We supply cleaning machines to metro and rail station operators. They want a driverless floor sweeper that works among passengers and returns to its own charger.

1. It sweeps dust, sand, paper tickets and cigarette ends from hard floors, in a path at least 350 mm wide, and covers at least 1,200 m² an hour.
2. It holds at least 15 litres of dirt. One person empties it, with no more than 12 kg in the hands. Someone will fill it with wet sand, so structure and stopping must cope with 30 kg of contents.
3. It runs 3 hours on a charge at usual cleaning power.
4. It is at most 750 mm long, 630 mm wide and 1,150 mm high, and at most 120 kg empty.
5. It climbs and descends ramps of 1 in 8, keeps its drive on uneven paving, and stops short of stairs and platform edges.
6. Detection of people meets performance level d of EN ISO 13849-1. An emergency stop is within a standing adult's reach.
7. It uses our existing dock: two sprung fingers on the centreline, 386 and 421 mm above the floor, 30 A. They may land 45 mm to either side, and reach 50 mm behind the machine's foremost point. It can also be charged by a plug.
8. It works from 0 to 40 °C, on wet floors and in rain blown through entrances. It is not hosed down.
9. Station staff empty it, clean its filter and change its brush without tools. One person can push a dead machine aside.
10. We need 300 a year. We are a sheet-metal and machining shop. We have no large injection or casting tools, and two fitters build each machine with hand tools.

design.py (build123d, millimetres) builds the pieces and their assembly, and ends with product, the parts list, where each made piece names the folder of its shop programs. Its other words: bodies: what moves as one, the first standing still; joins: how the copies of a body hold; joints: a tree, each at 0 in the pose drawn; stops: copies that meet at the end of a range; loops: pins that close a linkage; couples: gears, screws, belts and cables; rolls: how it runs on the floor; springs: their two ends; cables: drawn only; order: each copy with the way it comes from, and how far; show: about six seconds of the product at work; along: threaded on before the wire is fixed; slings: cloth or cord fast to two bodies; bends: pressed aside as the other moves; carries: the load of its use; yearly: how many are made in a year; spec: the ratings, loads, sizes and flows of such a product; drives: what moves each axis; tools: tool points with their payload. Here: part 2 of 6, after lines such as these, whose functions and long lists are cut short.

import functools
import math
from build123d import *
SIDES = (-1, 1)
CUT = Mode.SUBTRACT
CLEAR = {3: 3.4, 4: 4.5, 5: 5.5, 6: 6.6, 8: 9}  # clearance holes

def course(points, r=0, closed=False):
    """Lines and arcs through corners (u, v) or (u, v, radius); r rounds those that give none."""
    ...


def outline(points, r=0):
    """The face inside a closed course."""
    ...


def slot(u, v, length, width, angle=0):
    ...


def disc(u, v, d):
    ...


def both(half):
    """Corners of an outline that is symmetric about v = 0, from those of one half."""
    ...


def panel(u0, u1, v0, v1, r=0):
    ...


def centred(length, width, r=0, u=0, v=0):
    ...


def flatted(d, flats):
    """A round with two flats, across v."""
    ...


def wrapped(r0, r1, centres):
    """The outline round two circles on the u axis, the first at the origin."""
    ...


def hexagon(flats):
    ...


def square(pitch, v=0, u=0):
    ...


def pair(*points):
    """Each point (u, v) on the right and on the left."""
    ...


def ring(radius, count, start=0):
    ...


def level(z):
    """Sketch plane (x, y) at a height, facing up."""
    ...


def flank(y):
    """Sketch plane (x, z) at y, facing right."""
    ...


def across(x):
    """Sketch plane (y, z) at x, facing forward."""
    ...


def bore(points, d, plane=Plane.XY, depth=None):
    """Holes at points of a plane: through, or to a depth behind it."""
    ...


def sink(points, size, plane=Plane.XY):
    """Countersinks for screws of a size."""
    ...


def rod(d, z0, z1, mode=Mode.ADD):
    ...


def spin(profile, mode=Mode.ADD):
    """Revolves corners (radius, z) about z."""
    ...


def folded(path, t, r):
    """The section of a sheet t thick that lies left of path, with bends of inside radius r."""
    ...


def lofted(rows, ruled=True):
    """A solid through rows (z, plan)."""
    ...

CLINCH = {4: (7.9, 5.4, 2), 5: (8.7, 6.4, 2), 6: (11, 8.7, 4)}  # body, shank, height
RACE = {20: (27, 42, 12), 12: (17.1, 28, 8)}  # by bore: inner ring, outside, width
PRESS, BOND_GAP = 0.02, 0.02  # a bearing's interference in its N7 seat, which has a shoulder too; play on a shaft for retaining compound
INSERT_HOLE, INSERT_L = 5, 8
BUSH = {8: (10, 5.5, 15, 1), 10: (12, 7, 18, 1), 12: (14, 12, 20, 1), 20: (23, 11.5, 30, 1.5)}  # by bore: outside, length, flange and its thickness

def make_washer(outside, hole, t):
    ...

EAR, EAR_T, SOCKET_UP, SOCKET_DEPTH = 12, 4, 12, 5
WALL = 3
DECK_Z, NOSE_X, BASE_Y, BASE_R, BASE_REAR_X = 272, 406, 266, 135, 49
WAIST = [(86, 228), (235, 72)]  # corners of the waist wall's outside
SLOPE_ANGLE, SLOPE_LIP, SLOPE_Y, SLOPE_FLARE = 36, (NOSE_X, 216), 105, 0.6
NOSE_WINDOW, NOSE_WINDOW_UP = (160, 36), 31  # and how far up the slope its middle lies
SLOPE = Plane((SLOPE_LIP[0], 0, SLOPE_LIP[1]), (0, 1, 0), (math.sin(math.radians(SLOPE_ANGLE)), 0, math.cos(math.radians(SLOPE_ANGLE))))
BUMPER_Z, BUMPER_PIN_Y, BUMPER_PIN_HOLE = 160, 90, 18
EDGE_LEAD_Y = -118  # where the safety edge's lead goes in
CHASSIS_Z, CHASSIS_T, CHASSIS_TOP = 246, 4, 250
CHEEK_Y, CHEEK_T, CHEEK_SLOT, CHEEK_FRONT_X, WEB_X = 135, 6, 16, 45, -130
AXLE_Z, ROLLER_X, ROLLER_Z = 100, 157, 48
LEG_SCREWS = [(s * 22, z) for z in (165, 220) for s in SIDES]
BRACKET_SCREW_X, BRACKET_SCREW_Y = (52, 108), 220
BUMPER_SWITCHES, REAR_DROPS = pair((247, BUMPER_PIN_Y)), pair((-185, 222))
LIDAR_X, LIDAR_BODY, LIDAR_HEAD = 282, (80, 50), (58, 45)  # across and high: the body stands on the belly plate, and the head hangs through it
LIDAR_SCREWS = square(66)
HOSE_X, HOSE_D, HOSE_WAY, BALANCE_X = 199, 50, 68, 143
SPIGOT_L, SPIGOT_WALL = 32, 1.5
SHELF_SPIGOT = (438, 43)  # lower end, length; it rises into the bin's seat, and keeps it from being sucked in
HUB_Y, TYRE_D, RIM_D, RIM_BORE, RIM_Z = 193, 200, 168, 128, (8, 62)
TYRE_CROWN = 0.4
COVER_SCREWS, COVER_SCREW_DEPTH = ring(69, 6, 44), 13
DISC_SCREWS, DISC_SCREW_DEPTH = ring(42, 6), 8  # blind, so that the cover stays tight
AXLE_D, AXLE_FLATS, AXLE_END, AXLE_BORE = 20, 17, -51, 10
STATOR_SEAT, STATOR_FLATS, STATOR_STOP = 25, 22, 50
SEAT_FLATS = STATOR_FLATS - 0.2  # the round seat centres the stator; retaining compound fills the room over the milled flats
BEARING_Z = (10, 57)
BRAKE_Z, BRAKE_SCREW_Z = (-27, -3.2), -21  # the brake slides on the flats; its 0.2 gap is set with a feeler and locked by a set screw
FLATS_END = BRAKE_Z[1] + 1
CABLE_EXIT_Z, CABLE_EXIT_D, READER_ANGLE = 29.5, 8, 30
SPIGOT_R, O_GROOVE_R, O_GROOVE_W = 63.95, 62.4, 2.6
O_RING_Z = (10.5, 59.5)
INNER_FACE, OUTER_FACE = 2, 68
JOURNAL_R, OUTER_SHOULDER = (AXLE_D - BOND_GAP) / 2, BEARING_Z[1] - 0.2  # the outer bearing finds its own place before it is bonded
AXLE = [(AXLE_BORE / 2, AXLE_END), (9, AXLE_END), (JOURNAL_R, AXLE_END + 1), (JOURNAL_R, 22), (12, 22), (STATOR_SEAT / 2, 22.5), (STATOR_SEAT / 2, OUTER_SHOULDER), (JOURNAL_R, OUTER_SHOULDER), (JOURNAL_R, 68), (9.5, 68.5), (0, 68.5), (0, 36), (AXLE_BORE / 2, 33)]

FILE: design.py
RIM = [(RIM_BORE / 2 + 0.7, RIM_Z[0]), (RIM_D / 2, RIM_Z[0]), (RIM_D / 2, RIM_Z[1]), (RIM_BORE / 2 + 0.7, RIM_Z[1]), (RIM_BORE / 2, RIM_Z[1] - 0.7), (RIM_BORE / 2, RIM_Z[0] + 0.7)]
SEAT_R = (RACE[AXLE_D][1] - PRESS) / 2
INNER_COVER = [(17.5, INNER_FACE), (82, INNER_FACE), (83, 3), (83, RIM_Z[0]), (SPIGOT_R, RIM_Z[0]), (SPIGOT_R, 12.6), (SPIGOT_R - 0.4, 13), (26, 13), (26, 21.5), (25.5, 22), (21.5, 22), (SEAT_R, 21.5), (SEAT_R, BEARING_Z[0]), (17.5, BEARING_Z[0])]
OUTER_COVER = [(21.5, 57), (SPIGOT_R - 0.4, 57), (SPIGOT_R, 57.4), (SPIGOT_R, RIM_Z[1]), (83, RIM_Z[1]), (83, 65), (78, OUTER_FACE), (61, OUTER_FACE), (55, 73), (54, 75), (0, 75), (0, 71), (17.5, 71), (17.5, 69), (SEAT_R, 69), (SEAT_R, 57.5)]


def o_groove(z):
    return [(O_GROOVE_R, z - O_GROOVE_W / 2), (SPIGOT_R + 1, z - O_GROOVE_W / 2), (SPIGOT_R + 1, z + O_GROOVE_W / 2), (O_GROOVE_R, z + O_GROOVE_W / 2)]


def flats(width, z0, z1):
    """Two flats, width apart."""
    extrude([level(z0) * centred(40, 10, v=s * (width / 2 + 5)) for s in SIDES], z1 - z0, mode=CUT)


def make_axle():
    with BuildPart() as axle:
        spin(AXLE)
        flats(AXLE_FLATS, AXLE_END, FLATS_END)
        flats(SEAT_FLATS, 22, STATOR_STOP)
        bore([(0, CABLE_EXIT_Z)], CABLE_EXIT_D, across(15), 15)
    return axle.part


def make_rim():
    with BuildPart() as rim:
        spin(RIM)
        bore(COVER_SCREWS, 5, level(RIM_Z[1]), COVER_SCREW_DEPTH)
        bore(COVER_SCREWS, 5, level(RIM_Z[0] + COVER_SCREW_DEPTH), COVER_SCREW_DEPTH)
    return rim.part


def make_tyre():
    with BuildPart() as tyre:
        spin([(RIM_D / 2, RIM_Z[0]), (TYRE_D / 2 - TYRE_CROWN, RIM_Z[0], 7), (TYRE_D / 2, sum(RIM_Z) / 2, 300), (TYRE_D / 2 - TYRE_CROWN, RIM_Z[1], 7), (RIM_D / 2, RIM_Z[1])])
    return tyre.part


def make_inner_cover():
    with BuildPart() as cover:
        spin(INNER_COVER)
        spin(o_groove(O_RING_Z[0]), CUT)
        bore(COVER_SCREWS, CLEAR[5])
        sink([(u, -v) for u, v in COVER_SCREWS], 5, Plane((0, 0, INNER_FACE), (1, 0, 0), (0, 0, -1)))
        bore(DISC_SCREWS, 4, level(INNER_FACE + DISC_SCREW_DEPTH), DISC_SCREW_DEPTH)
    return cover.part


def make_outer_cover():
    with BuildPart() as cover:
        spin(OUTER_COVER)
        spin(o_groove(O_RING_Z[1]), CUT)
        bore(COVER_SCREWS, CLEAR[5])
        sink(COVER_SCREWS, 5, level(OUTER_FACE))
    return cover.part


STATOR_D, STATOR_STACK, STATOR_TEETH, YOKE_D = 111, (21, 49), 27, 76


def make_stator():
    with BuildPart() as stator:
        rod(STATOR_D, *STATOR_STACK)
        extrude([level(STATOR_STACK[0]) * (Rot(0, 0, (k + 0.5) * 360 / STATOR_TEETH) * panel(53, 57, -1, 1)) for k in range(STATOR_TEETH)], STATOR_STACK[1] - STATOR_STACK[0], mode=CUT)
        extrude([level(STATOR_STACK[0] - 6) * (Rot(0, 0, k * 360 / STATOR_TEETH) * panel(41, 52, -4.2, 4.2)) for k in range(STATOR_TEETH)], STATOR_STACK[1] - STATOR_STACK[0] + 12)  # coils
        bore([(0, 0)], YOKE_D)
        rod(YOKE_D + 2, 38, 44)
        rod(38, 34, STATOR_STOP)
        extrude(flatted(STATOR_SEAT + 2 * BOND_GAP, STATOR_FLATS + 2 * BOND_GAP), 80, mode=CUT)
    return stator.part


def make_magnet_ring():
    with BuildPart() as magnets:
        rod(RIM_BORE - 0.1, STATOR_STACK[0] - 1, STATOR_STACK[1] + 1)
        bore([(0, 0)], STATOR_D + 1.4)
    return magnets.part


def make_encoder_reader():
    with BuildPart() as reader:
        extrude(level(14) * (Rot(0, 0, READER_ANGLE) * panel(31.6, 37, -7, 7)), 24)
    return reader.part


def make_o_ring():
    with BuildPart() as o_ring:
        Torus((O_GROOVE_R + RIM_BORE / 2) / 2, 1)
    return o_ring.part


def make_shaft_seal():
    with BuildPart() as seal:
        spin([(17.5, 0), (17.5, 7), (16, 7), (16, 1.5), (12.5, 1.5), (12.5, 6), (JOURNAL_R, 5), (11, 3), (11, 0)])
    return seal.part


BRAKE_D = 103


def make_brake_body():
    with BuildPart() as body:
        rod(BRAKE_D, *BRAKE_Z)
        spin([(BRAKE_D / 2 - 3, -9), (BRAKE_D, -9), (BRAKE_D, -8.5), (BRAKE_D / 2 - 3, -8.5)], CUT)  # armature gap
        extrude(flatted(AXLE_D + 0.05, AXLE_FLATS + 0.05), -40, mode=CUT)
        bore([(0, BRAKE_SCREW_Z)], 5, flank(0), BRAKE_D)
    return body.part


def make_brake_disc():
    with BuildPart() as brake:
        rod(BRAKE_D - 3, BRAKE_Z[1] + 0.2, INNER_FACE)
        bore([(0, 0)], 44)
        bore(DISC_SCREWS, CLEAR[4])
        sink([(u, -v) for u, v in DISC_SCREWS], 4, Plane((0, 0, BRAKE_Z[1] + 0.2), (1, 0, 0), (0, 0, -1)))
    return brake.part


SHROUD_R, SHROUD_Z, SHROUD_STEP_Z = 54, (BRAKE_Z[0] + 0.5, INNER_FACE - 1.5), -11
BRAKE_SHROUD = [
    (BRAKE_D / 2 + 0.1, SHROUD_Z[0]), (SHROUD_R, SHROUD_Z[0]), (SHROUD_R, SHROUD_Z[1] - 0.5), (SHROUD_R - 0.5, SHROUD_Z[1]),
    (BRAKE_D / 2 + 0.8, SHROUD_Z[1]), (BRAKE_D / 2 + 0.8, SHROUD_STEP_Z), (BRAKE_D / 2 + 0.1, SHROUD_STEP_Z - 1),
]
V_RING_W, V_RING_H, V_RING_PRESS, V_RING_STRETCH = 9, 7, 0.3, 1.2  # as fitted; its bore is this much under the shroud's radius


def make_brake_shroud():
    """Slid on with sealant once the gap is set. It covers set screw, armature and disc, and its V-ring shuts the rest against the wheel."""
    with BuildPart() as shroud:
        spin(BRAKE_SHROUD)
    return shroud.part


def make_v_ring():
    r, tip = SHROUD_R, V_RING_W + V_RING_PRESS
    with BuildPart() as seal:
        spin([(r - V_RING_STRETCH, 0), (r + V_RING_H - 1, 0), (r + V_RING_H - 1, 5), (r + 2.5, 5), (r + V_RING_H + 0.6, tip - 1.2), (r + V_RING_H, tip), (r, 6.5), (r - V_RING_STRETCH, 6)])
    return seal.part


LEG_W, LEG_T, LEG_TOP, CAP_H, CLAMP_GAP, SEAT_W = 70, 25, 240, 25, 0.5, 20.1
CAP_SCREW_X, CAP_SCREW_DEPTH = 23, 24


def make_axle_leg():
    with BuildPart() as leg:
        extrude(panel(-LEG_W / 2, LEG_W / 2, AXLE_Z + CLAMP_GAP, LEG_TOP), LEG_T)
        extrude(centred(SEAT_W, AXLE_FLATS, v=AXLE_Z), LEG_T, mode=CUT)
        bore(LEG_SCREWS, 8)
        bore([(s * CAP_SCREW_X, LEG_T / 2) for s in SIDES], 8, flank(AXLE_Z + CLAMP_GAP), CAP_SCREW_DEPTH)
    return leg.part


def make_axle_cap():
    with BuildPart() as cap:
        extrude(panel(-LEG_W / 2, LEG_W / 2, AXLE_Z - CLAMP_GAP - CAP_H, AXLE_Z - CLAMP_GAP), LEG_T)
        extrude(centred(SEAT_W, AXLE_FLATS, v=AXLE_Z), LEG_T, mode=CUT)
        bore([(s * CAP_SCREW_X, LEG_T / 2) for s in SIDES], CLEAR[8], Plane.XZ)
    return cap.part


def make_tip_roller():
    with BuildPart() as roller:
        spin([(5.05, 0), (10, 0), (10, 1), (25, 1, 4), (25, 18.6, 4), (10, 18.6), (10, 19.6), (5.05, 19.6)])
    return roller.part


# ---------------------------------------------------------------- castors and their rocker
CASTOR_D = 75  # wheel diameter
CASTOR_W = 25  # tread width
CASTOR_H = 100  # total height, floor to plate top
CASTOR_PL = 77  # plate length
CASTOR_PW = 67  # plate width
CASTOR_PT = 2.5  # plate thickness
CASTOR_HX = 61.5  # bolt holes apart, along the plate's length
CASTOR_HY = 51.5  # bolt holes apart, along its width
CASTOR_HOLE = 8.2  # bolt hole
CASTOR_OFF = 30  # axle behind the swivel axis
CASTOR_HUB = 32  # hub length, between the fork's legs
CASTOR_AXLE = 8  # axle bolt
CASTOR_T = 2.5  # fork sheet thickness
CASTOR_RACE = 50  # diameter of the swivel bearing
CASTOR_RH = 9  # height of the swivel bearing


def make_castor_plate():
    with BuildPart() as plate:
        with Locations((0, 0, -CASTOR_PT / 2)):
            Box(CASTOR_PL, CASTOR_PW, CASTOR_PT)
        fillet(plate.edges().filter_by(Axis.Z), 2.5 * CASTOR_PT)
        with GridLocations(CASTOR_HX, CASTOR_HY, 2, 2):
            Hole(CASTOR_HOLE / 2)
        with Locations((0, 0, -CASTOR_PT)):  # upper ball race
            Cone(0.36 * CASTOR_RACE, 0.46 * CASTOR_RACE, 0.45 * CASTOR_RH, rotation=(180, 0, 0), align=(Align.CENTER, Align.CENTER, Align.MIN))
        floor = CASTOR_PT + CASTOR_RH + CASTOR_T
        with Locations((0, 0, -floor / 2 - 0.2)):  # king pin, riveted under the fork
            Cylinder(CASTOR_AXLE / 2 + 1, floor + 0.4 - CASTOR_PT)
        with Locations((0, 0, -floor - 0.2)):
            Cone(0.8 * CASTOR_AXLE + 1, 0.6 * CASTOR_AXLE, 0.3 * CASTOR_AXLE, rotation=(180, 0, 0), align=(Align.CENTER, Align.CENTER, Align.MIN))
        Cylinder(0.8 * CASTOR_AXLE, CASTOR_PT, mode=Mode.SUBTRACT)  # the pin's head lies sunk in the plate
    return plate.part


def make_castor_fork():
    top, axle = -CASTOR_PT - CASTOR_RH, CASTOR_D / 2 - CASTOR_H
    with BuildPart() as fork:
        with BuildSketch(Plane.YZ):  # bent sheet: a crown and two legs
            with Locations((0, top - CASTOR_H)):
                RectangleRounded(CASTOR_HUB + 2 * CASTOR_T, 2 * CASTOR_H, 2.5 * CASTOR_T)
                RectangleRounded(CASTOR_HUB, 2 * CASTOR_H - 2 * CASTOR_T, 1.5 * CASTOR_T, mode=Mode.SUBTRACT)
        extrude(amount=2 * CASTOR_D, both=True)
        with BuildSketch(Plane.XZ):  # outline from the side
            with Locations((-CASTOR_OFF, axle)):
                Circle(1.3 * CASTOR_AXLE)
            with Locations((0, top - CASTOR_RH / 2)):
                Rectangle(CASTOR_RACE, CASTOR_RH)
            make_hull()
        extrude(amount=CASTOR_D, both=True, mode=Mode.INTERSECT)
        with Locations((0, 0, top)):  # lower ball race
            Cone(CASTOR_RACE / 2, 0.46 * CASTOR_RACE, 0.5 * CASTOR_RH, align=(Align.CENTER, Align.CENTER, Align.MIN))
        with Locations((0, 0, top)):
            Cylinder(CASTOR_AXLE / 2 + 1.1, 3 * CASTOR_RH, mode=Mode.SUBTRACT)
        with Locations(Location((-CASTOR_OFF, 0, axle), (90, 0, 0))):
            Cylinder(CASTOR_AXLE / 2, CASTOR_HUB + 2 * CASTOR_T + 1.6 * CASTOR_AXLE)
        for side in (-1, 1):  # bolt head and nut
            with BuildSketch(Plane((-CASTOR_OFF, side * (CASTOR_HUB / 2 + CASTOR_T), axle), (1, 0, 0), (0, side, 0))):
                RegularPolygon(0.8 * CASTOR_AXLE, 6, major_radius=False)
            extrude(amount=0.65 * CASTOR_AXLE)
    return fork.part


def make_castor_wheel():
    with BuildPart() as wheel:
        with Locations(Location((-CASTOR_OFF, 0, CASTOR_D / 2 - CASTOR_H), (90, 0, 0))):
            Cylinder(CASTOR_D / 2, CASTOR_W)
        fillet(wheel.edges().filter_by(GeomType.CIRCLE), 0.16 * CASTOR_W)
        for side in (-1, 1):
            with Locations(Location((-CASTOR_OFF, side * CASTOR_W / 2, CASTOR_D / 2 - CASTOR_H), (90, 0, 0))):
                Cylinder(0.38 * CASTOR_D, 0.06 * CASTOR_W, mode=Mode.SUBTRACT)  # the rim lies in from the tread
                Cylinder(0.33 * CASTOR_D, 0.6 * CASTOR_W, mode=Mode.SUBTRACT)
        with Locations(Location((-CASTOR_OFF, 0, CASTOR_D / 2 - CASTOR_H), (90, 0, 0))):
            Cylinder(0.9 * CASTOR_AXLE + 2, CASTOR_HUB - 0.4)
            Cylinder(CASTOR_AXLE / 2 + 0.1, 2 * CASTOR_HUB, mode=Mode.SUBTRACT)
    return wheel.part


CASTOR_X, CASTOR_Y = 308, 125
CASTOR_BOLTS = [(a * CASTOR_HX / 2, b * CASTOR_HY / 2) for a in SIDES for b in SIDES]
CASTORS = [Pos(CASTOR_X, s * CASTOR_Y, CASTOR_H) for s in SIDES]
ROCKER_W, ROCKER_L, ROCKER_H, ROCKER_T, PIVOT_Z, ROCK = 106, 334, 38, 5, 124, 3
HANGER, HANGER_WALL, HANGER_R, HANGER_Z, SLEEVE_D, SLEEVE_L, PIVOT_D = 50, 3, 5, 106.3, 22, 93, 12
ROCKER_BORE = PIVOT_D + 0.05


def make_rocker():
    with BuildPart() as rocker:
        extrude(Plane.XZ * folded([(-ROCKER_W / 2, ROCKER_H), (-ROCKER_W / 2, 0), (ROCKER_W / 2, 0), (ROCKER_W / 2, ROCKER_H)], ROCKER_T, 1.5 * ROCKER_T), ROCKER_L / 2, both=True)
        bore([(u, s * CASTOR_Y + v) for s in SIDES for u, v in CASTOR_BOLTS], CLEAR[8], level(ROCKER_T), ROCKER_T)
        bore([(0, PIVOT_Z - CASTOR_H)], ROCKER_BORE, Plane.YZ)
    return rocker.part


def make_hanger():
    with BuildPart() as hanger:
        extrude(centred(HANGER, HANGER, HANGER_R), CHASSIS_Z - HANGER_Z)
        extrude(centred(HANGER - 2 * HANGER_WALL, HANGER - 2 * HANGER_WALL, HANGER_R - HANGER_WALL), CHASSIS_Z - HANGER_Z, mode=CUT)
        bore([(0, PIVOT_Z - HANGER_Z)], SLEEVE_D + 0.2, Plane.YZ)
    return hanger.part


GUSSET_FOOT, SHAFT_WAY = [(182, 223), (237, 212), (266, 186)], 25  # its lower edge (x, z) clears the lifted brush motor and funnel


def make_nose_gusset():
    """Ties the hanger's back to both cheeks. Its wings run under the waist wall's sides; with them it bears 2.8 kN at the castors' axles."""
    (x0, y0), (x1, y1) = WAIST
    x, y, slope = CASTOR_X - HANGER / 2, CHEEK_Y + CHEEK_T, (y0 - y1) / (x1 - x0)
    (knee_x, high), low = GUSSET_FOOT[0], GUSSET_FOOT[-1][1]
    along = Vector(x0 - x1, y0 - y1).normalized()
    wing = Plane((x1, y1, 0), along, along.cross(Vector(0, 0, 1)))
    edge = [((u - x1) / along.X, z) for u, z in GUSSET_FOOT]
    rear = edge[0][0] + 3 * CHEEK_T
    scrap = Solid.extrude(wing.offset(1) * outline([(rear, high), *edge, (rear, low)]), wing.z_dir * -(CHEEK_T + 2))
    with BuildPart() as gusset:
        extrude(level(low) * folded(both([(CHEEK_FRONT_X, y), (x1 - (y - y1) / slope, y), (x, y1 - (x - x1) * slope)])[::-1], CHEEK_T, CHEEK_T), CHASSIS_Z - low)
        add([scrap, scrap.mirror(Plane.XZ)], mode=CUT)
        extrude(Plane.XZ * panel(0, knee_x - CHEEK_T, low, high), y, both=True, mode=CUT)
        bore([UPPER_PIVOT], SHAFT_WAY, Plane.XZ)
    return gusset.part


PIVOT_SLEEVE = [(7.5, 0), (SLEEVE_D / 2 - 0.5, 0), (SLEEVE_D / 2, 0.5), (SLEEVE_D / 2, SLEEVE_L - 0.5), (SLEEVE_D / 2 - 0.5, SLEEVE_L), (7.5, SLEEVE_L), (7, SLEEVE_L - 0.5), (7, 0.5)]
ROCKER_PIN = [(0, -4), (8.5, -4), (9, -3.5), (9, 0), (5.98, 0), (5.98, ROCKER_W + 4), (5, ROCKER_W + 5), (0, ROCKER_W + 5)]
ROCKER_PIN_GROOVE = (9, ROCKER_W + 0.6, 1.15)  # diameter, from, width


def clip_groove(d, z, width):
    return [(d / 2, z), (d, z), (d, z + width), (d / 2, z + width)]


def make_pivot_sleeve():
    with BuildPart() as sleeve:
        spin(PIVOT_SLEEVE)
    return sleeve.part


def make_rocker_pin():
    with BuildPart() as pin:
        spin(ROCKER_PIN)
        spin(clip_groove(*ROCKER_PIN_GROOVE), CUT)
    return pin.part


# ---------------------------------------------------------------- bumper and nose sensors
CHANNEL_X, CHANNEL_Z, CHANNEL_Y, CHANNEL_T = (258, 395), (145, 184), 108, 6  # with bushes so far apart, a blow on a corner does not jam the pins
BUMPER_TRAVEL, BAND_X, BAND_Y, BAND_R, BAND_END, BAND_T, BAND_H = 7, 416.5, 270.5, 139.5, 207, 2, 30
STRIP_H, STRIP_T, EDGE_LEAD_HOLE = 42, 14, 10
GUIDE_D, GUIDE_TAIL = 10, BUMPER_SWITCHES[0][0] + 3  # the tail covers its switch after half of the travel
GUIDE_HEAD = CHANNEL_X[1] + BUSH[GUIDE_D][3] + BUMPER_TRAVEL
GUIDE_PIN = [(0, GUIDE_TAIL), (GUIDE_D / 2 - 1, GUIDE_TAIL), (GUIDE_D / 2, GUIDE_TAIL + 1), (GUIDE_D / 2, BAND_X - 0.5), (GUIDE_D / 2 - 0.5, BAND_X), (2.5, BAND_X), (2.5, BAND_X - 11), (0, BAND_X - 11)]  # bright bar h9
STOP_COLLAR = (15, GUIDE_D + 0.1, BAND_X - GUIDE_HEAD)  # outside, bore, length: it passes a blow from the band to the channel
GUIDE_GROOVE = (8, CHANNEL_X[1] - CHANNEL_T - 1.05, 1.05)
SPRING_D, SPRING_WIRE, SPRING_FREE, SPRING_COILS = 13.5, 1, 170, 28
SPRING_X = (CHANNEL_X[0] + CHANNEL_T, CHANNEL_X[1] - CHANNEL_T - 1)


def make_bumper_channel():
    (x0, x1), (z0, z1) = CHANNEL_X, CHANNEL_Z
    with BuildPart() as channel:
        extrude(Plane.XZ * folded([(x1, z0), (x1, z1), (x0, z1), (x0, z0)], CHANNEL_T, CHANNEL_T), CHANNEL_Y, both=True)
        bore([(s * BUMPER_PIN_Y, BUMPER_Z) for s in SIDES], BUSH[GUIDE_D][0], Plane.YZ)
        extrude([level(z1) * centred(HANGER + 0.2, HANGER + 0.2, HANGER_R, CASTOR_X), *(level(z1) * centred(86, 52, 10, (x0 + x1) / 2, s * 68) for s in SIDES)], -CHANNEL_T, mode=CUT)
    return channel.part


def make_guide_pin():
    with BuildPart() as pin:
        spin(GUIDE_PIN)
        spin(clip_groove(*GUIDE_GROOVE), CUT)
    return pin.part


def make_stop_collar():
    return make_washer(*STOP_COLLAR)


def make_bumper_spring():
    with BuildPart() as spring:
        rod(SPRING_D, 0, SPRING_X[1] - SPRING_X[0])
        bore([(0, 0)], SPRING_D - 2 * SPRING_WIRE)
    return spring.part


BAND_PATH = both([(BAND_END, BAND_Y), (BAND_X, BAND_Y)])


def make_bumper_band():
    with BuildPart() as band:
        extrude(folded(BAND_PATH, BAND_T, BAND_R), BAND_H / 2, both=True)
        bore([(s * BUMPER_PIN_Y, 0) for s in SIDES], CLEAR[5], across(BAND_X + 5), 10)
        bore([(EDGE_LEAD_Y, 0)], EDGE_LEAD_HOLE, across(BAND_X + 5), 10)
    return band.part


def make_bumper_strip():
    half = [(BAND_T + 5, 7), (BAND_T, 7), (BAND_T, BAND_H / 2 + 0.1), (0, BAND_H / 2 + 0.1), (0, STRIP_H / 2), (STRIP_T - 2, STRIP_H / 2, 9), (STRIP_T, 5, 20)]
    section = Plane((BAND_END, BAND_Y, 0), (0, 1, 0), (1, 0, 0)) * outline(both(half))
    with BuildPart() as strip:
        sweep(section, Wire(course(BAND_PATH, BAND_R)))
    return strip.part


@functools.cache
def make_barrel_sensor(length):
    """An M12 sensor with its lock nut; the nut bears on z = 0 and the face looks up."""
    with BuildPart() as sensor:
        rod(12, -7, 0)
        extrude(hexagon(17), 4)
        rod(11, 4, length)
    return sensor.part

# Three pairs of rangefinders watch the floor; each trips on a step of 15, up or down.
#   Far pair: 770 before the castors; it slows the robot. Near pair: 200 before the castors and outside the tyres; rear pair: 185 behind the tyres; these stop it.
#   Near and rear pairs have a second window of 40, up or down, on an output of its own: a ramp's foot and crest stay inside it, and a kerb or stair does not.
# Only the drive wheels brake: full and on wet paving, 1.6 m/s2 less the slope's pull, after 50 ms. The safety controller takes the speed limit from the tilt sensor.
#   Fall ahead, degrees, up to        0     2     4     6     8   (more: it stops; each stop is reckoned half a degree steeper)
#   Far pair sees the floor, m/s    1.4   1.1   0.9   0.6   0.3
#     stop                          717   572   536   406   355
#   It does not, m/s                0.5   0.5  0.45  0.35   0.2   (astern likewise, but 0.3 at most)
#     stop                          108   132   145   145   161
DROP_AT, DROP_YAW, DROP_W, DROP_KNEE_Z = (306, 194), 12, 24, 213
DROP_DIPS, DROP_RUNS, DROP_ALONG = (43, 9), (62, 66), (31, 42)  # the bracket's near face and its far one: how far each looks down, its length, its seat
DROP_SWIVELS = (8, -6)  # the near sensors turned outward in their mounts, the far ones inward
DROP_PLACES = [Pos(DROP_AT[0], s * DROP_AT[1]) * Rot(0, 0, s * DROP_YAW) for s in SIDES]
NEAR_FACE = Pos(0, 0, DROP_KNEE_Z) * Rot(0, 90 + DROP_DIPS[0], 0)  # x runs down the strip, and z looks out of it
FAR_FACE = NEAR_FACE * Pos(DROP_RUNS[0], 0, 0) * Rot(0, DROP_DIPS[1] - DROP_DIPS[0], 0)
DROP_SEATS = [face * Pos(along, 0, 0) for face, along in zip((NEAR_FACE, FAR_FACE), DROP_ALONG)]
SWIVEL, SWIVEL_SCREWS, BALL_D, BALL_W, BALL_UP = (44, 24, 11), [(s * 17, 0) for s in SIDES], 20, 14, 8
SWIVEL_PLACES = [place * seat for seat in DROP_SEATS for place in DROP_PLACES]
BALL_PLACES = [place * seat * Pos(0, 0, BALL_UP) * Rot(-s * turn, 0, 0) for seat, turn in zip(DROP_SEATS, DROP_SWIVELS) for s, place in zip(SIDES, DROP_PLACES)]
FRONT_SENSORS = [place * Pos(0, 0, BALL_W / 2) for place in BALL_PLACES]
NEAR_SENSORS, FAR_SENSORS = FRONT_SENSORS[:2], FRONT_SENSORS[2:]


def make_drop_bracket():
    """Hangs from the chassis plate, and holds both sensors so low that their beams pass well under the base cover."""
    corners = [(FAR_FACE * Pos(DROP_RUNS[1], 0, 0)).position, FAR_FACE.position, NEAR_FACE.position]
    with BuildPart() as bracket:
        extrude(Plane.XZ * folded([*((p.X, p.Z) for p in corners), (0, CHASSIS_Z)], CHASSIS_T, CHASSIS_T), DROP_W / 2, both=True)
        for seat in DROP_SEATS:
            bore([(0, 0)], 12, Plane(seat), CHASSIS_T + 1)
            bore(SWIVEL_SCREWS, 4, Plane(seat), CHASSIS_T + 1)
    return bracket.part


def make_swivel_mount():
    """Its two screws squeeze the ball, once the sensor is aimed at a mark on the floor."""
    with BuildPart() as mount:
        extrude(centred(*SWIVEL[:2], 4), SWIVEL[2])
        with Locations((0, 0, BALL_UP)):
            Sphere(BALL_D / 2, mode=CUT)
        bore(SWIVEL_SCREWS, CLEAR[4])
    return mount.part


def make_swivel_ball():
    with BuildPart() as ball:
        Sphere(BALL_D / 2)
        rod(BALL_D + 2, -BALL_W / 2, BALL_W / 2, Mode.INTERSECT)
        bore([(0, 0)], 12)
    return ball.part


DEPTH_CAMERA, DEPTH_BACK, DEPTH_SCREW_Y = (124, 29, 26), -32, 73
DEPTH_PLACE = SLOPE.location * Pos(0, NOSE_WINDOW_UP, DEPTH_BACK)


def make_depth_camera():
    with BuildPart() as camera:
        extrude(centred(*DEPTH_CAMERA[:2], 12), DEPTH_CAMERA[2])
        extrude(centred(2 * DEPTH_SCREW_Y + 16, 16, 4), EAR_T)
        bore([(s * DEPTH_SCREW_Y, 0) for s in SIDES], CLEAR[4])
        bore([(u, 0) for u in (-45, -15, 12, 45)], 12, level(DEPTH_CAMERA[2]), 1.5)  # lenses
    return camera.part


def make_camera_bracket():
    seat, x = Plane(DEPTH_PLACE), CASTOR_X + HANGER / 2 + CHASSIS_T
    tip = seat.from_local_coords((0, -17))
    knee = tip.Z + (tip.X - x) * math.tan(math.radians(SLOPE_ANGLE))
    with BuildPart() as bracket:
        extrude(Plane.XZ * folded([(tip.X, tip.Z), (x, knee), (x, CHASSIS_Z)], CHASSIS_T, CHASSIS_T), DEPTH_SCREW_Y + 10, both=True)
        bore([(s * DEPTH_SCREW_Y, 0) for s in SIDES], 4, seat, 5)
    return bracket.part


COVER_BOSS_L = DECK_Z - WALL - CHASSIS_TOP
COVER_BOSS = [(INSERT_HOLE / 2, 0), (8.5, 0), (9, 0.5), (9, COVER_BOSS_L), (INSERT_HOLE / 2, COVER_BOSS_L)]


def make_cover_boss():
    with BuildPart() as boss:
        spin(COVER_BOSS)
    return boss.part


LIDAR_SOCKET, LIDAR_SOCKET_H = (-20, 16), 10


def make_lidar():
    """A safety laser scanner, head down. Only its head is seen."""
    (width, high), (d, drop) = LIDAR_BODY, LIDAR_HEAD
    with BuildPart() as lidar:
        spin([(0, 0), (d / 2, 0), (d / 2, -18), (d / 2 - 1, -19), (d / 2 - 4, -drop, 3), (0, -drop)])
        extrude(centred(width, width, 8), high)
        bore(LIDAR_SCREWS, CLEAR[4])
        bore(LIDAR_SCREWS, 9, level(high), high - EAR_T)  # counterbores
        extrude([level(high) * disc(*place, 12) for place in pair(LIDAR_SOCKET)], LIDAR_SOCKET_H)  # sockets: safety lines and supply; Ethernet
    return lidar.part


# ---------------------------------------------------------------- head lift: a parallelogram
LINK_L, LINK_T, LINK_DIP = 100, 5, 9.2
LIFT_RANGE = (0, 40)  # of the actuator's rod; drawn in, it leaves the head to float
FLOAT = (-17, 11)  # the rod's bolt in the lever's slot: the head rides 18 up, or sinks 12 into a hollow and as the roller wears
UPPER_PIVOT, LOWER_PIVOT = (69, 219), (153, 117)
BRACKET_Y, LINK_Y, SIDE_Y = 238, 245, 252  # inner faces
LINK_RUN = (LINK_L * math.cos(math.radians(LINK_DIP)), -LINK_L * math.sin(math.radians(LINK_DIP)))
HEAD_PIVOTS = [(x + LINK_RUN[0], z + LINK_RUN[1]) for x, z in (UPPER_PIVOT, LOWER_PIVOT)]
LEVER_L, LEVER_T, LEVER_LAG, EYE_BORE, LEVER_SLOT = 94, 6, 18, 6.1, 6.3
LEVER_PIN = (UPPER_PIVOT[0] - LEVER_L * math.sin(math.radians(LEVER_LAG)), UPPER_PIVOT[1] - LEVER_L * math.cos(math.radians(LEVER_LAG)))
ACTUATOR_L = 150  # pin to pin, drawn in
ACTUATOR_PIN = (LEVER_PIN[0] - ACTUATOR_L, LEVER_PIN[1])
SHAFT_D, SHAFT_END, SHAFT_FLATS, SHAFT_TAP, SHAFT_TIP = 20, 17, 12, 14, LINK_Y + LINK_T - 0.4
SHAFT_HALF = [(3, SHAFT_TIP - SHAFT_TAP), (3, SHAFT_TIP), (SHAFT_END / 2 - 0.3, SHAFT_TIP), (SHAFT_END / 2, SHAFT_TIP - 0.3), (SHAFT_END / 2, LINK_Y), (SHAFT_D / 2 - 0.4, LINK_Y), (SHAFT_D / 2, LINK_Y - 0.4)]
LIFT_SHAFT = both([(0, SHAFT_HALF[0][1]), *SHAFT_HALF])
PIN_PLAY = 0.7  # under each pin's head; it takes up the scatter of the plates and of the welded head's width
PIN_D, PIN_L, PIN_HEAD, END_WASHER_T = 8, SIDE_Y - LINK_Y + PIN_PLAY, 3.3, 2
ARM_CAP_D, ARM_CAP_SCREWS = 33, ring(12.5, 3, 90)
ARM_TURN = Pos(*UPPER_PIVOT) * Rot(0, 0, -LINK_DIP)
LINK_PIN = [(CLEAR[5] / 2, -PIN_L), (PIN_D / 2 - 0.02, -PIN_L), (PIN_D / 2 - 0.02, 0), (7, 0), (7, PIN_HEAD), (CLEAR[5] / 2, PIN_HEAD)]


def make_link_bracket(side=1):
    plate = [(45, CHASSIS_Z, 0), (125, CHASSIS_Z, 0), (125, 232, 0), (170, 192), (176, 96, 18), (134, 98, 18), (124, 135) if side < 0 else (117, 133), (100, 182), (80, 197), (45, 199)]
    with BuildPart() as bracket:
        extrude(Plane.YZ * folded([(BRACKET_Y + LINK_T, 80), (BRACKET_Y + LINK_T, CHASSIS_Z), (BRACKET_SCREW_Y - 14, CHASSIS_Z)], LINK_T, LINK_T), 200)
        extrude(Plane.XZ * outline(plate, 8), -300, mode=Mode.INTERSECT)
        bore([UPPER_PIVOT], BUSH[SHAFT_D][0], Plane.XZ)
        bore([LOWER_PIVOT], 5, Plane.XZ)
        bore([(x, BRACKET_SCREW_Y) for x in BRACKET_SCREW_X], CLEAR[6])
        if side < 0:
            mirror(about=Plane.XZ, mode=Mode.REPLACE)
        else:
            bore(KEY_HOLES, KEY_HOLE, Plane.XZ)
    return bracket.part


def make_right_link_bracket():
    return make_link_bracket(-1)


def make_lift_shaft():
    with BuildPart() as shaft:
        spin(LIFT_SHAFT)
        flats(SHAFT_FLATS, LINK_Y, LINK_Y + LINK_T)
        flats(SHAFT_FLATS, -LINK_Y - LINK_T, -LINK_Y)
    return shaft.part


def make_lift_arm():
    with BuildPart() as arm:
        extrude(wrapped(18, 11, LINK_L), LINK_T)
        extrude(flatted(SHAFT_END + 0.3, SHAFT_FLATS + 0.2), LINK_T, mode=CUT)
        bore([(LINK_L, 0)], 5)
        bore(ARM_CAP_SCREWS, 3)
    return arm.part


def make_arm_cap():
    """The middle screw holds the arm on the shaft; three round it keep the cap from turning."""
    with BuildPart() as cap:
        rod(ARM_CAP_D, 0, END_WASHER_T)
        bore([(0, 0)], CLEAR[6])
        bore(ARM_CAP_SCREWS, CLEAR[3])
    return cap.part


def make_lower_link():
    with BuildPart() as link:
        extrude(wrapped(18, 11, LINK_L), LINK_T)
        bore([(0, 0)], BUSH[PIN_D][0])
        bore([(LINK_L, 0)], 5)
    return link.part


def make_link_pin():
    """Clamped by a countersunk screw; a link turns on its shank."""
    with BuildPart() as pin:
        spin(LINK_PIN)
        sink([(0, 0)], 5, level(PIN_HEAD))
    return pin.part


def make_end_washer():
    with BuildPart() as washer:
        rod(26, 0, END_WASHER_T)
        bore([(0, 0)], CLEAR[6])
    return washer.part


def make_lever():
    rear, front = FLOAT
    with BuildPart() as lever:
        extrude(outline([(19, 18, 16), (-20, 18, 16), (rear - 10, -LEVER_L - 10, 9), (front + 10, -LEVER_L - 10, 9)]), LEVER_T)
        bore([(0, 0)], SHAFT_D + 0.2)
        extrude(slot((rear + front) / 2, -LEVER_L, front - rear + 6, LEVER_SLOT), LEVER_T, mode=CUT)
    return lever.part


def make_actuator_lug():
    x, z = ACTUATOR_PIN
    with BuildPart() as lug:
        extrude(outline([(WEB_X + CHASSIS_T, z - 18), (x + 10, z - 8, 6), (x + 10, z + 8, 6), (WEB_X + CHASSIS_T, z + 22)]), LEVER_T)
        bore([ACTUATOR_PIN], EYE_BORE)
    return lug.part


FORK_W, FORK_GAP, FORK_DEPTH, TUBE_END = 20, 6.5, 44, 98


def make_actuator_housing():
    with BuildPart() as housing:
        extrude(across(-9) * centred(FORK_W, FORK_W, 2), 25)
        extrude(across(-9) * centred(FORK_GAP, 30), 22, mode=CUT)
        extrude(across(16) * slot(0, 19, 80, 42, 90), 30)  # gearbox
        extrude(across(46) * disc(0, 0, 30), TUBE_END - 46)
        extrude(across(46) * disc(0, 38, 36), 64)  # motor
        bore([(0, 0)], FORK_W + 0.1, across(TUBE_END), TUBE_END - 19)
        bore([(0, 0)], EYE_BORE, Plane.XZ)
    return housing.part


def make_actuator_rod():
    with BuildPart() as ram:
        extrude(across(20) * disc(0, 0, FORK_W), TUBE_END + 1 - 20)
        extrude(across(TUBE_END + 1) * centred(FORK_W, FORK_W, 2), ACTUATOR_L + 8 - TUBE_END)
        extrude(across(ACTUATOR_L - FORK_DEPTH) * centred(FORK_GAP, 30), 60, mode=CUT)
        bore([(ACTUATOR_L, 0)], EYE_BORE, Plane.XZ)
    return ram.part


# A spring carries about 50 N of the head, and leaves about 32 N on the floor
BALANCE_D, BALANCE_WIRE, BALANCE_FREE, BALANCE_COILS, BALANCE_Z = 18, 1.8, 100, 40, (118, 310)
ANCHOR_L, HOOK_HOLE = 45, 3


def make_balance_spring():
    return make_washer(BALANCE_D, BALANCE_D - 2 * BALANCE_WIRE, BALANCE_Z[1] - BALANCE_Z[0])


def make_spring_anchor():
    """Its hole lies at the origin."""
    with BuildPart() as anchor:
        rod(6, -4, ANCHOR_L - 4)
        flats(3, -4, 4)
        bore([(0, 0)], HOOK_HOLE, Plane.XZ)
    return anchor.part


def make_spring_lug():
    with BuildPart() as lug:
        extrude(outline([(-14, HOOD_TOP, 0), (14, HOOD_TOP, 0), (6, BALANCE_Z[0] - 4), (6, BALANCE_Z[0] + 6), (-6, BALANCE_Z[0] + 6), (-6, BALANCE_Z[0] - 4)], 4), END_T)
        bore([(0, BALANCE_Z[0])], HOOK_HOLE + 2)
    return lug.part


# ---------------------------------------------------------------- head
# The roller throws the dirt forward and up a throat of the full width, where a funnel gathers it to the hose.
ROLLER_D, ROLLER_L, CORE_D, ROLLER_VEE = 96, 400, 56, 20  # the rows' ends lead by this angle, and work the dirt inward
END_Y, END_T, END_Z, HOOD_T, HOOD_TOP = 203, 4, 16, 1.5, 104
HOOD_X, THROAT_X, FUNNEL_X, FUNNEL_Y, FUNNEL_Z = (106, 226), 196, 173, 36, (112, 190)
GABLE = [(-END_Y, FUNNEL_Z[0], 0), (-FUNNEL_Y, FUNNEL_Z[1], HOOD_T), (FUNNEL_Y, FUNNEL_Z[1], HOOD_T), (END_Y, FUNNEL_Z[0], 0)]
FLAP_T, FLAP_SCREW_Y, CLAMP_W, CLAMP_T, FLAP_HEM = 3, (-160, 0, 160), 16, 2, 10  # the hood reaches FLAP_HEM below the screws
FLAP_SCREW_Z, FLAP_GAP = {"rear": 30, "front": 38}, {"rear": 1, "front": 5, "side": 1}  # over the floor
FLAP_SETTING, FLAP_FINGER = 8, 32  # slots let the flaps go up as the roller wears; the front one is slit, and lets litter in
SIDE_FLAP_SCREWS = [(114, 24), (195, 24)]
TEETH, BELT_PITCH, BELT_TEETH, BELT_W, BELT_CENTRES, BELT_LEAN = (60, 16), 3, 112, 15, 109, 6
BELT_LINE = Pos(ROLLER_X, ROLLER_Z) * Rot(0, 0, BELT_LEAN)  # in (x, z), with v toward the motor
MOTOR_AT, MOTOR_PITCH, PULLEY_Y, PULLEY_W = tuple((BELT_LINE * Pos(0, BELT_CENTRES)).position)[:2], 36, 212, 20
HOUSING_Y, HOUSING_D, HOUSING_SCREWS = 174, 36, ring(24, 3, 90)
# The belt's guard comes off on the robot: its cup straight out under the link bracket, then its cover down and out.
GUARD_R, GUARD_SCREWS, GUARD_DEPTH, GUARD_WALL, GUARD_EAR, GUARD_TOP = 34.5, [(42, 14), (-42, 30)], 29, 2, 3, 93
FENCE, FENCE_H = [(117, GUARD_TOP + 0.5), (117, 185.5), (171, 185.5), (187, GUARD_TOP + 0.5)], 27
COVER_LEG_X, COVER_LEG_W, BELT_COVER_SCREW = 190, 20, (197.5, 133)
KEY_HOLES, KEY_HOLE = [tuple((BELT_LINE * Pos(u, v)).position)[:2] for u, v in square(MOTOR_PITCH, BELT_CENTRES)], 8  # in line with the screws that tension the belt
DOORWAY_D, DOOR_X, DOOR_TOP, DOOR_SCREWS = 90, 204, 95, [(115, 88), (196, 84)]  # door and roller come straight out to the right, under the link bracket and behind the skirt
DOOR_PILOT = (6, 3.5)  # the shoulders of its screws locate the door
SPACERS, SPACER_L = [(222, 142), (256, 142), (222, 178)], SIDE_Y - END_Y - END_T
SKIRT_X, SKIRT_Z, SKIRT_T, SKIRT_BOLT_Z, SKIRT_BOLT_X = (206, 294), (30, 45, 76), 5, 61, (217, 279)
SKIRT_L, SKIRT_MIDDLE, SKIRT_ROOT = 84, sum(SKIRT_BOLT_X) / 2, 12
DOG_D, DOG_FLATS, DOG_Y, DOG_LEAD, STUB_D = 22, 17, (150, 172), 2.5, 12
# A spring in the idler holds the roller against the drive stub
END_FLOAT, ROLLER_SPRING_D, ROLLER_SPRING_WIRE, ROLLER_SPRING_L, ROLLER_SPRING_FREE, ROLLER_SPRING_COILS = 3, 10, 1, 21, 30, 8
BEARING_Y = (176, 201)  # two to each stub, which carry the belt's overhung pull
FLANGE_Y, HOUSING_SEAT_R = END_Y + END_T, (RACE[STUB_D][1] - PRESS) / 2
HOUSING = [
    (14.5, HOUSING_Y), (17.3, HOUSING_Y), (HOUSING_D / 2 - 0.02, HOUSING_Y + 0.7), (HOUSING_D / 2 - 0.02, FLANGE_Y), (30, FLANGE_Y), (30, FLANGE_Y + 3.5), (29.5, FLANGE_Y + 4),
    (14.5, FLANGE_Y + 4), (HOUSING_SEAT_R, FLANGE_Y + 3.5), (HOUSING_SEAT_R, BEARING_Y[1]), (11, BEARING_Y[1]), (11, BEARING_Y[0] + RACE[STUB_D][2]), (HOUSING_SEAT_R, BEARING_Y[0] + RACE[STUB_D][2]), (HOUSING_SEAT_R, HOUSING_Y + 0.5),
]
SPACER_TAP = 17
SPACER = [(0, 0), (6.5, 0), (7, 0.5), (7, SPACER_L - 0.5), (6.5, SPACER_L), (3, SPACER_L), (3, SPACER_L - SPACER_TAP), (0, SPACER_L - SPACER_TAP)]


def stub_profile(tip, end):
    r = (STUB_D - BOND_GAP) / 2
    return [(0, tip), (DOG_D / 2 - DOG_LEAD, tip), (DOG_D / 2, tip + DOG_LEAD), (DOG_D / 2, BEARING_Y[0] - 0.5), (8, BEARING_Y[0] - 0.5), (8, BEARING_Y[0]), (r, BEARING_Y[0]), (r, end - 0.7), (r - 0.7, end), (0, end)]


IDLER_STUB, DRIVE_STUB = stub_profile(DOG_Y[0] + END_FLOAT - END_T, FLANGE_Y + 3), stub_profile(DOG_Y[0], PULLEY_Y + PULLEY_W)
STUB_FLAT = (PULLEY_Y + 3, 5)  # from, and its distance from the axis
SPRING_POCKET = (ROLLER_SPRING_D + 0.5, DOG_Y[0] + ROLLER_SPRING_L - END_T)  # diameter, floor


def flap_screws(flap):
    return [(y, FLAP_SCREW_Z[flap]) for y in FLAP_SCREW_Y]


def make_hood():
    """Wraps the roller's back and top, and rises as the back of the funnel."""
    x, lean = HOOD_X[0], math.atan2(THROAT_X - FUNNEL_X, FUNNEL_Z[1] - HOOD_TOP)
    inside = Plane((THROAT_X, 0, HOOD_TOP), (0, 1, 0), (math.cos(lean), 0, math.sin(lean))).offset(HOOD_T)
    above = [(y, (z - inside.origin.Z) / math.cos(lean), r) for y, z, r in GABLE] + [(END_Y, 100), (-END_Y, 100)]
    with BuildPart() as hood:
        extrude(Plane.XZ * folded([(FUNNEL_X, FUNNEL_Z[1]), (THROAT_X, HOOD_TOP), (x + 30, HOOD_TOP), (x, HOOD_TOP - 30), (x, FLAP_SCREW_Z["rear"] - FLAP_HEM)], HOOD_T, HOOD_T), END_Y, both=True)
        extrude(inside * outline(above), 2 * HOOD_T, both=True, mode=CUT)
        bore(flap_screws("rear"), CLINCH[4][1], Plane.YZ)
    return hood.part


def make_hood_front():
    low = FLAP_SCREW_Z["front"] - FLAP_HEM
    with BuildPart() as front:
        extrude(outline([*GABLE, (END_Y, low), (-END_Y, low)]), HOOD_T)
        bore(flap_screws("front"), CLINCH[4][1])
    return front.part


def make_funnel_roof():
    """Lies on the edges of the hood and its front."""
    slope = math.atan2(FUNNEL_Z[1] - FUNNEL_Z[0], END_Y - FUNNEL_Y)
    short, rear, length = HOOD_T * math.sin(slope), FUNNEL_X - 2, (END_Y - FUNNEL_Y) / math.cos(slope)
    end = (END_Y - short, FUNNEL_Z[0] + short * math.tan(slope))
    side = Plane((0, FUNNEL_Y, FUNNEL_Z[1]), (1, 0, 0), (0, math.sin(slope), math.cos(slope)))
    scrap = Solid.extrude(side.offset(-1) * outline([(rear, 4), (THROAT_X - 4, length), (rear, length)]), side.z_dir * 4)
    with BuildPart() as roof:
        extrude(across(rear) * folded([(-end[0], end[1]), *(p[:2] for p in GABLE[1:3]), end], HOOD_T, HOOD_T), HOOD_X[1] + 1 - rear, dir=(1, 0, 0))
        add([scrap, scrap.mirror(Plane.XZ)], mode=CUT)
        bore([(HOSE_X, 0)], HOSE_D - 2 * SPIGOT_WALL)
    return roof.part


END_PLATE = [(HOOD_X[0] - 1, END_Z), (HOOD_X[1] + 3, END_Z, 12), (HOOD_X[1] + 3, 112), (268, 128), (268, 154), (232, 196)]
TYRE_RELIEF = [(109, 94), (HOOD_X[0] - 1, 76)]  # the rear edges fall back from the tyres, toward which the head sinks


def housing_holes():
    bore([(ROLLER_X, ROLLER_Z)], HOUSING_D + 0.2)
    bore([(ROLLER_X + u, ROLLER_Z + v) for u, v in HOUSING_SCREWS] + SIDE_FLAP_SCREWS, 4)


def make_right_end_plate():
    with BuildPart() as plate:
        extrude(outline([(*END_PLATE[0], 0), *END_PLATE[1:], (208, 196), (190, 118), (120, 109), *TYRE_RELIEF], 5), END_T)
        extrude(slot(ROLLER_X, ROLLER_Z - 25, DOORWAY_D + 50, DOORWAY_D, 90), END_T, mode=CUT)  # an arch, through which the bristles bend
        bore(DOOR_SCREWS, 5)
    return plate.part


def make_roller_door():
    with BuildPart() as door:
        extrude(outline([(HOOD_X[0] - 1, END_Z), (DOOR_X, END_Z), (DOOR_X, DOOR_TOP - 4), (ROLLER_X + 10, DOOR_TOP), (TYRE_RELIEF[0][0], DOOR_TOP), TYRE_RELIEF[1]], 6), END_T)
        housing_holes()
        bore(DOOR_SCREWS, DOOR_PILOT[0] + 0.2)
    return door.part


def make_left_end_plate():
    with BuildPart() as plate:
        extrude(outline([*END_PLATE, (114, 196), (114, 104), *TYRE_RELIEF[1:]], 5), END_T)
        housing_holes()
        bore([(-u, v) for u, v in GUARD_SCREWS], 4, Plane(BELT_LINE))
        bore([BELT_COVER_SCREW], 4)
        extrude([BELT_LINE * face for face in (slot(0, BELT_CENTRES, 31, 25.3, 90), *(slot(u, v, 10, CLEAR[4], 90) for u, v in square(MOTOR_PITCH, BELT_CENTRES)))], END_T, mode=CUT)  # slots tension the belt
    return plate.part


def make_spacer():
    with BuildPart() as spacer:
        spin(SPACER)
    return spacer.part


def make_side_bracket(side=1):
    fold, low, high = 276, 84, 122  # a wing turned in shields the link
    plate = [(SKIRT_X[0], 34), (SKIRT_X[1], 34), (SKIRT_X[1], low - 5), (fold - 14, low - 5, 0), (fold - 14, low, 0), (fold - 10, low, 0), (fold - 10, high, 0), (fold - 14, high, 0), (fold - 14, high + 5, 0), (270, high + 5), (270, 156), (204, 214), (152, 214), (152, 152), (SKIRT_X[0], 140)]
    with BuildPart() as bracket:
        extrude(flank(SIDE_Y + LINK_T) * outline(plate, 4), LINK_T)
        extrude(level(low) * folded([(fold, END_Y + 8), (fold, SIDE_Y + LINK_T), (fold - 12, SIDE_Y + LINK_T)], LINK_T, LINK_T), high - low)
        bore(HEAD_PIVOTS, BUSH[PIN_D][0], Plane.XZ)
        bore(SPACERS, CLEAR[6], Plane.XZ)
        extrude([flank(SIDE_Y + LINK_T) * slot(x, SKIRT_BOLT_Z, 17, CLEAR[6], 90) for x in SKIRT_BOLT_X], LINK_T, mode=CUT)  # the skirt is set to the floor
        if side < 0:
            mirror(about=Plane.XZ, mode=Mode.REPLACE)
        else:
            bore(KEY_HOLES[-1:], KEY_HOLE, Plane.XZ)
    return bracket.part


def make_right_side_bracket():
    return make_side_bracket(-1)


def make_skirt():
    x0, x1, low = SKIRT_MIDDLE - SKIRT_L / 2 + 1, SKIRT_MIDDLE + SKIRT_L / 2 - 1, SKIRT_Z[0]
    with BuildPart() as skirt:
        extrude(outline([(x0, low + SKIRT_ROOT), (x0, 0.5), (SKIRT_X[1] + 2, 0.5), (x1, low), (x1, low + SKIRT_ROOT)]), SKIRT_T)
        extrude([centred(0.8, 26, u=x, v=13) for x in range(SKIRT_X[0] + 8, SKIRT_X[1] - 4, 8)], SKIRT_T, mode=CUT)  # tufts
    return skirt.part


def make_skirt_holder():
    """The strip brush's flange, and its channel, which stands out under the clamp."""
    low, shoulder, top = SKIRT_Z
    with BuildPart() as holder:
        extrude(panel(-SKIRT_L / 2, SKIRT_L / 2, low, shoulder), 2 * SKIRT_T)
        fillet(holder.edges().filter_by(Axis.X).group_by(Axis.Z)[-1], 2)
        extrude(panel(-SKIRT_L / 2, SKIRT_L / 2, shoulder, top), SKIRT_T)
        extrude(level(SKIRT_T / 2) * panel(1 - SKIRT_L / 2, SKIRT_L / 2 - 1, low, low + SKIRT_ROOT), SKIRT_T, mode=CUT)
        bore([(x - SKIRT_MIDDLE, SKIRT_BOLT_Z) for x in SKIRT_BOLT_X], CLEAR[6])
    return holder.part


def make_skirt_clamp():
    with BuildPart() as clamp:
        extrude(panel(*SKIRT_X, SKIRT_Z[1] + 1, SKIRT_Z[2], 3), CLAMP_T)
        extrude([slot(x, SKIRT_BOLT_Z - 1, 12, CLEAR[6], 90) for x in SKIRT_BOLT_X], CLAMP_T, mode=CUT)
    return clamp.part


def make_flap(flap):
    z = FLAP_SCREW_Z[flap]
    with BuildPart() as strip:
        extrude(panel(-END_Y, END_Y, FLAP_GAP[flap], z + CLAMP_W / 2, 2), FLAP_T)
        extrude([slot(y, z - FLAP_SETTING / 2, CLEAR[4] + FLAP_SETTING, CLEAR[4], 90) for y in FLAP_SCREW_Y], FLAP_T, mode=CUT)
        if flap == "front":
            extrude([slot((k + 0.5) * FLAP_FINGER, 0, 2 * (z - FLAP_HEM), 1.5, 90) for k in range(-6, 6)], FLAP_T, mode=CUT)
    return strip.part


def make_rear_flap():
    return make_flap("rear")


def make_front_flap():
    return make_flap("front")


def make_flap_clamp():
    with BuildPart() as clamp:
        extrude(centred(ROLLER_L, CLAMP_W, 2), CLAMP_T)
        bore([(y, 0) for y in FLAP_SCREW_Y], CLEAR[4])
    return clamp.part


def make_side_flap():
    """Closes the hood's end, and passes under the belt guard."""
    with BuildPart() as flap:
        extrude(panel(HOOD_X[0] - 1, DOOR_X, FLAP_GAP["side"], SIDE_FLAP_SCREWS[0][1] + 7, 2), FLAP_T)
        bore([(ROLLER_X, ROLLER_Z)], 2 * GUARD_R + 2)
        bore(SIDE_FLAP_SCREWS, CLEAR[4])
    return flap.part


def make_bearing_housing():
    with BuildPart() as housing:
        spin(HOUSING)
        bore(HOUSING_SCREWS, CLEAR[4])
        sink(HOUSING_SCREWS, 4, level(FLANGE_Y + 4))
    return housing.part


def make_idler_stub():
    with BuildPart() as stub:
        spin(IDLER_STUB)
        flats(DOG_FLATS, IDLER_STUB[0][1], DOG_Y[1])
        rod(SPRING_POCKET[0], IDLER_STUB[0][1], SPRING_POCKET[1], CUT)
    return stub.part


def make_roller_spring():
    return make_washer(ROLLER_SPRING_D, ROLLER_SPRING_D - 2 * ROLLER_SPRING_WIRE, ROLLER_SPRING_L)


def make_drive_stub():
    with BuildPart() as stub:
        spin(DRIVE_STUB)
        flats(DOG_FLATS, *DOG_Y)
        extrude(level(STUB_FLAT[0]) * panel(-10, 10, STUB_FLAT[1], 10), PULLEY_W, mode=CUT)
    return stub.part


def make_roller():
    row, recess = panel(CORE_D / 2 - 2, ROLLER_D / 2, -2, 2), DOG_Y[1] + 0.5
    with BuildPart() as roller:
        rod(CORE_D, -ROLLER_L / 2, ROLLER_L / 2)
        add([lofted([(z * ROLLER_L / 2, Rot(0, 0, 10 + 30 * k + ROLLER_VEE * abs(z)) * row) for z in (-1, 0, 1)]) for k in range(12)])  # rows of bristles
        for s in SIDES:
            spin([(0, s * ROLLER_L / 2), (HOUSING_D / 2 + 6, s * ROLLER_L / 2), (HOUSING_D / 2 + 3, s * (ROLLER_L / 2 - 6)), (HOUSING_D / 2 + 3, s * recess), (17, s * recess), (DOG_FLATS / 2, s * (recess - 6)), (0, s * (recess - 6))], CUT)  # a cone finds the dog
            extrude(level(s * recess) * flatted(DOG_D + 0.3, DOG_FLATS + 0.3), s * (DOG_Y[0] - recess), mode=CUT)
    return roller.part


def pulley_radius(teeth):
    """Over the teeth of an HTD 3M pulley."""
    return teeth * BELT_PITCH / (2 * math.pi) - 0.38


def make_pulley(teeth, shaft, screw_z, hub=0):
    r = pulley_radius(teeth)
    with BuildPart() as pulley:
        rod(2 * r, 0, PULLEY_W)
        bore(ring(r - 0.35, teeth, 90), 1.9)
        for z in (0, PULLEY_W - 1.5):
            rod(2 * r + 5, z, z + 1.5)
        if hub:
            rod(18, -hub, 0)
        bore([(0, 0)], shaft + 0.02)
        bore([(0, screw_z)], 4, flank(0), 50)
    return pulley.part


PULLEY_HUB = 5.5


def make_roller_pulley():
    return make_pulley(TEETH[0], STUB_D, PULLEY_W / 2)


def make_motor_pulley():
    return make_pulley(TEETH[1], 8, -PULLEY_HUB / 2, PULLEY_HUB)


def make_belt():
    large, small = map(pulley_radius, TEETH)
    with BuildPart() as belt:
        extrude(wrapped(large + 1.3, small + 1.3, BELT_CENTRES), BELT_W)
        extrude(wrapped(large, small, BELT_CENTRES), BELT_W, mode=CUT)
    return belt.part


def guard_plan(inset):
    return Rot(0, 0, 90) * wrapped(GUARD_R - inset, GUARD_R - inset, BELT_CENTRES)


def guard_room():
    with BuildPart() as room:
        extrude(guard_plan(GUARD_WALL), GUARD_DEPTH - GUARD_WALL, taper=1)
        fillet(room.edges().group_by(Axis.Z)[-1], 1)
    return room.part


GUARD_SHUT_OFF = 4  # the mouth's draft, along which the mould's halves shut on each other
GUARD_MOUTH = Plane(Rot(0, 0, BELT_LEAN) * Pos(0, GUARD_TOP - ROLLER_Z, 0) * Rot(GUARD_SHUT_OFF - 90, 0, 0))  # level on the robot, but for its draft


def make_belt_guard():
    """The cup over the roller's pulley."""
    with BuildPart() as guard:
        extrude(guard_plan(0), GUARD_DEPTH, taper=1)
        fillet(guard.edges().group_by(Axis.Z)[-1], 3)
        extrude([slot(u / 2, v, abs(u) + 14, 14) for u, v in GUARD_SCREWS], GUARD_EAR)
        add(guard_room(), mode=CUT)
        split(bisect_by=GUARD_MOUTH, keep=Keep.BOTTOM)
        bore(GUARD_SCREWS, CLEAR[4])
    return guard.part


def make_belt_fence():
    """Stands on the left end plate, behind and over the motor's pulley."""
    with BuildPart() as fence:
        extrude(folded(FENCE[2::-1], HOOD_T, 2 * HOOD_T), FENCE_H)
    return fence.part


FENCE_FRONT = Vector(FENCE[2]) - Vector(FENCE[3])


def make_fence_front():
    with BuildPart() as front:
        extrude(panel(0, FENCE_FRONT.length - HOOD_T - 0.3, 0, FENCE_H), HOOD_T)
    return front.part


def make_belt_cover():
    """Lies on the fence; a leg reaches down to the end plate, ahead of the link bracket."""
    (x, z), y = BELT_COVER_SCREW, FLANGE_Y + FENCE_H
    leg = folded([(FENCE[2][0], y), (COVER_LEG_X - HOOD_T, y), (COVER_LEG_X - HOOD_T, FLANGE_Y), (x + 6.5, FLANGE_Y)], HOOD_T, HOOD_T)
    with BuildPart() as cover:
        extrude(flank(y + HOOD_T) * outline(FENCE, 4), HOOD_T, dir=(0, -1, 0))
        extrude(level(z) * leg, COVER_LEG_W / 2, both=True)
        bore([BELT_COVER_SCREW], CLEAR[4], Plane.XZ)
    return cover.part


MOTOR_D, MOTOR_L = 57, 95


def make_brush_motor():
    with BuildPart() as case:
        extrude(centred(MOTOR_D, MOTOR_D, 8), -10)
        rod(MOTOR_D, -MOTOR_L, 0)
        rod(25, 0, 2)
        rod(31, -75, -12, CUT)
        rod(8.05, -85, 2, CUT)
        bore(square(MOTOR_PITCH), 4, level(0), 9)
    return case.part


def make_brush_rotor():
    with BuildPart() as rotor:
        rod(8, -84.8, PULLEY_Y + PULLEY_W - END_Y)
        rod(30, -74.8, -12.2)
        extrude(level(3) * panel(-5, 5, 3.5, 5), 30, mode=CUT)
    return rotor.part


HOSE_WALL, HOSE_Z, CUFF_GRIP = 2.5, (FUNNEL_Z[1] + HOOD_T + SPIGOT_L, SHELF_SPIGOT[0]), 24
HOSE_BORE = HOSE_D - 0.3  # stretched over its spigot


def make_hose():
    r, length = HOSE_D / 2, HOSE_Z[1] - HOSE_Z[0]
    ribs = [p for z in range(18, int(length) - 24, 12) for p in ((r + HOSE_WALL, z), (r + 5, z + 4), (r + HOSE_WALL, z + 8))]
    with BuildPart() as hose:
        spin([(r, 0), (r + HOSE_WALL, 0), *ribs, (r + HOSE_WALL, length), (r, length)])
    return hose.part


def make_hose_cuff():
    r = HOSE_D / 2 + HOSE_WALL
    with BuildPart() as cuff:
        spin([(HOSE_BORE / 2, -CUFF_GRIP), (r, -CUFF_GRIP), (r, -5), (r + 2.5, -2), (r + 2.5, 12), (r, 12), (r, 0), (HOSE_BORE / 2, 0)])
    return cuff.part


@functools.cache
def make_hose_clamp():
    r = HOSE_D / 2 + HOSE_WALL
    with BuildPart() as clamp:
        rod(2 * r + 1.4, -4.5, 4.5)
        extrude(Plane.YZ * disc(r + 4.5, 0, 9), 9, both=True)  # worm housing
        bore([(0, 0)], 2 * r)
    return clamp.part


# ---------------------------------------------------------------- bin, filter and blower
# Air rises through the riser, drops its dirt in the bin, and goes up through the filter in the lid, down the standpipe, through the blower's fan and out at the back.
# The bin stands on two load cells, read at each pause of the blower. At 10 kg with the bin, which one person lifts out, or when water reaches the level sensor, the blower stops and the robot goes home.
RISER_D, RISER_WALL, RISER_TOP = 56, 2.6, 850
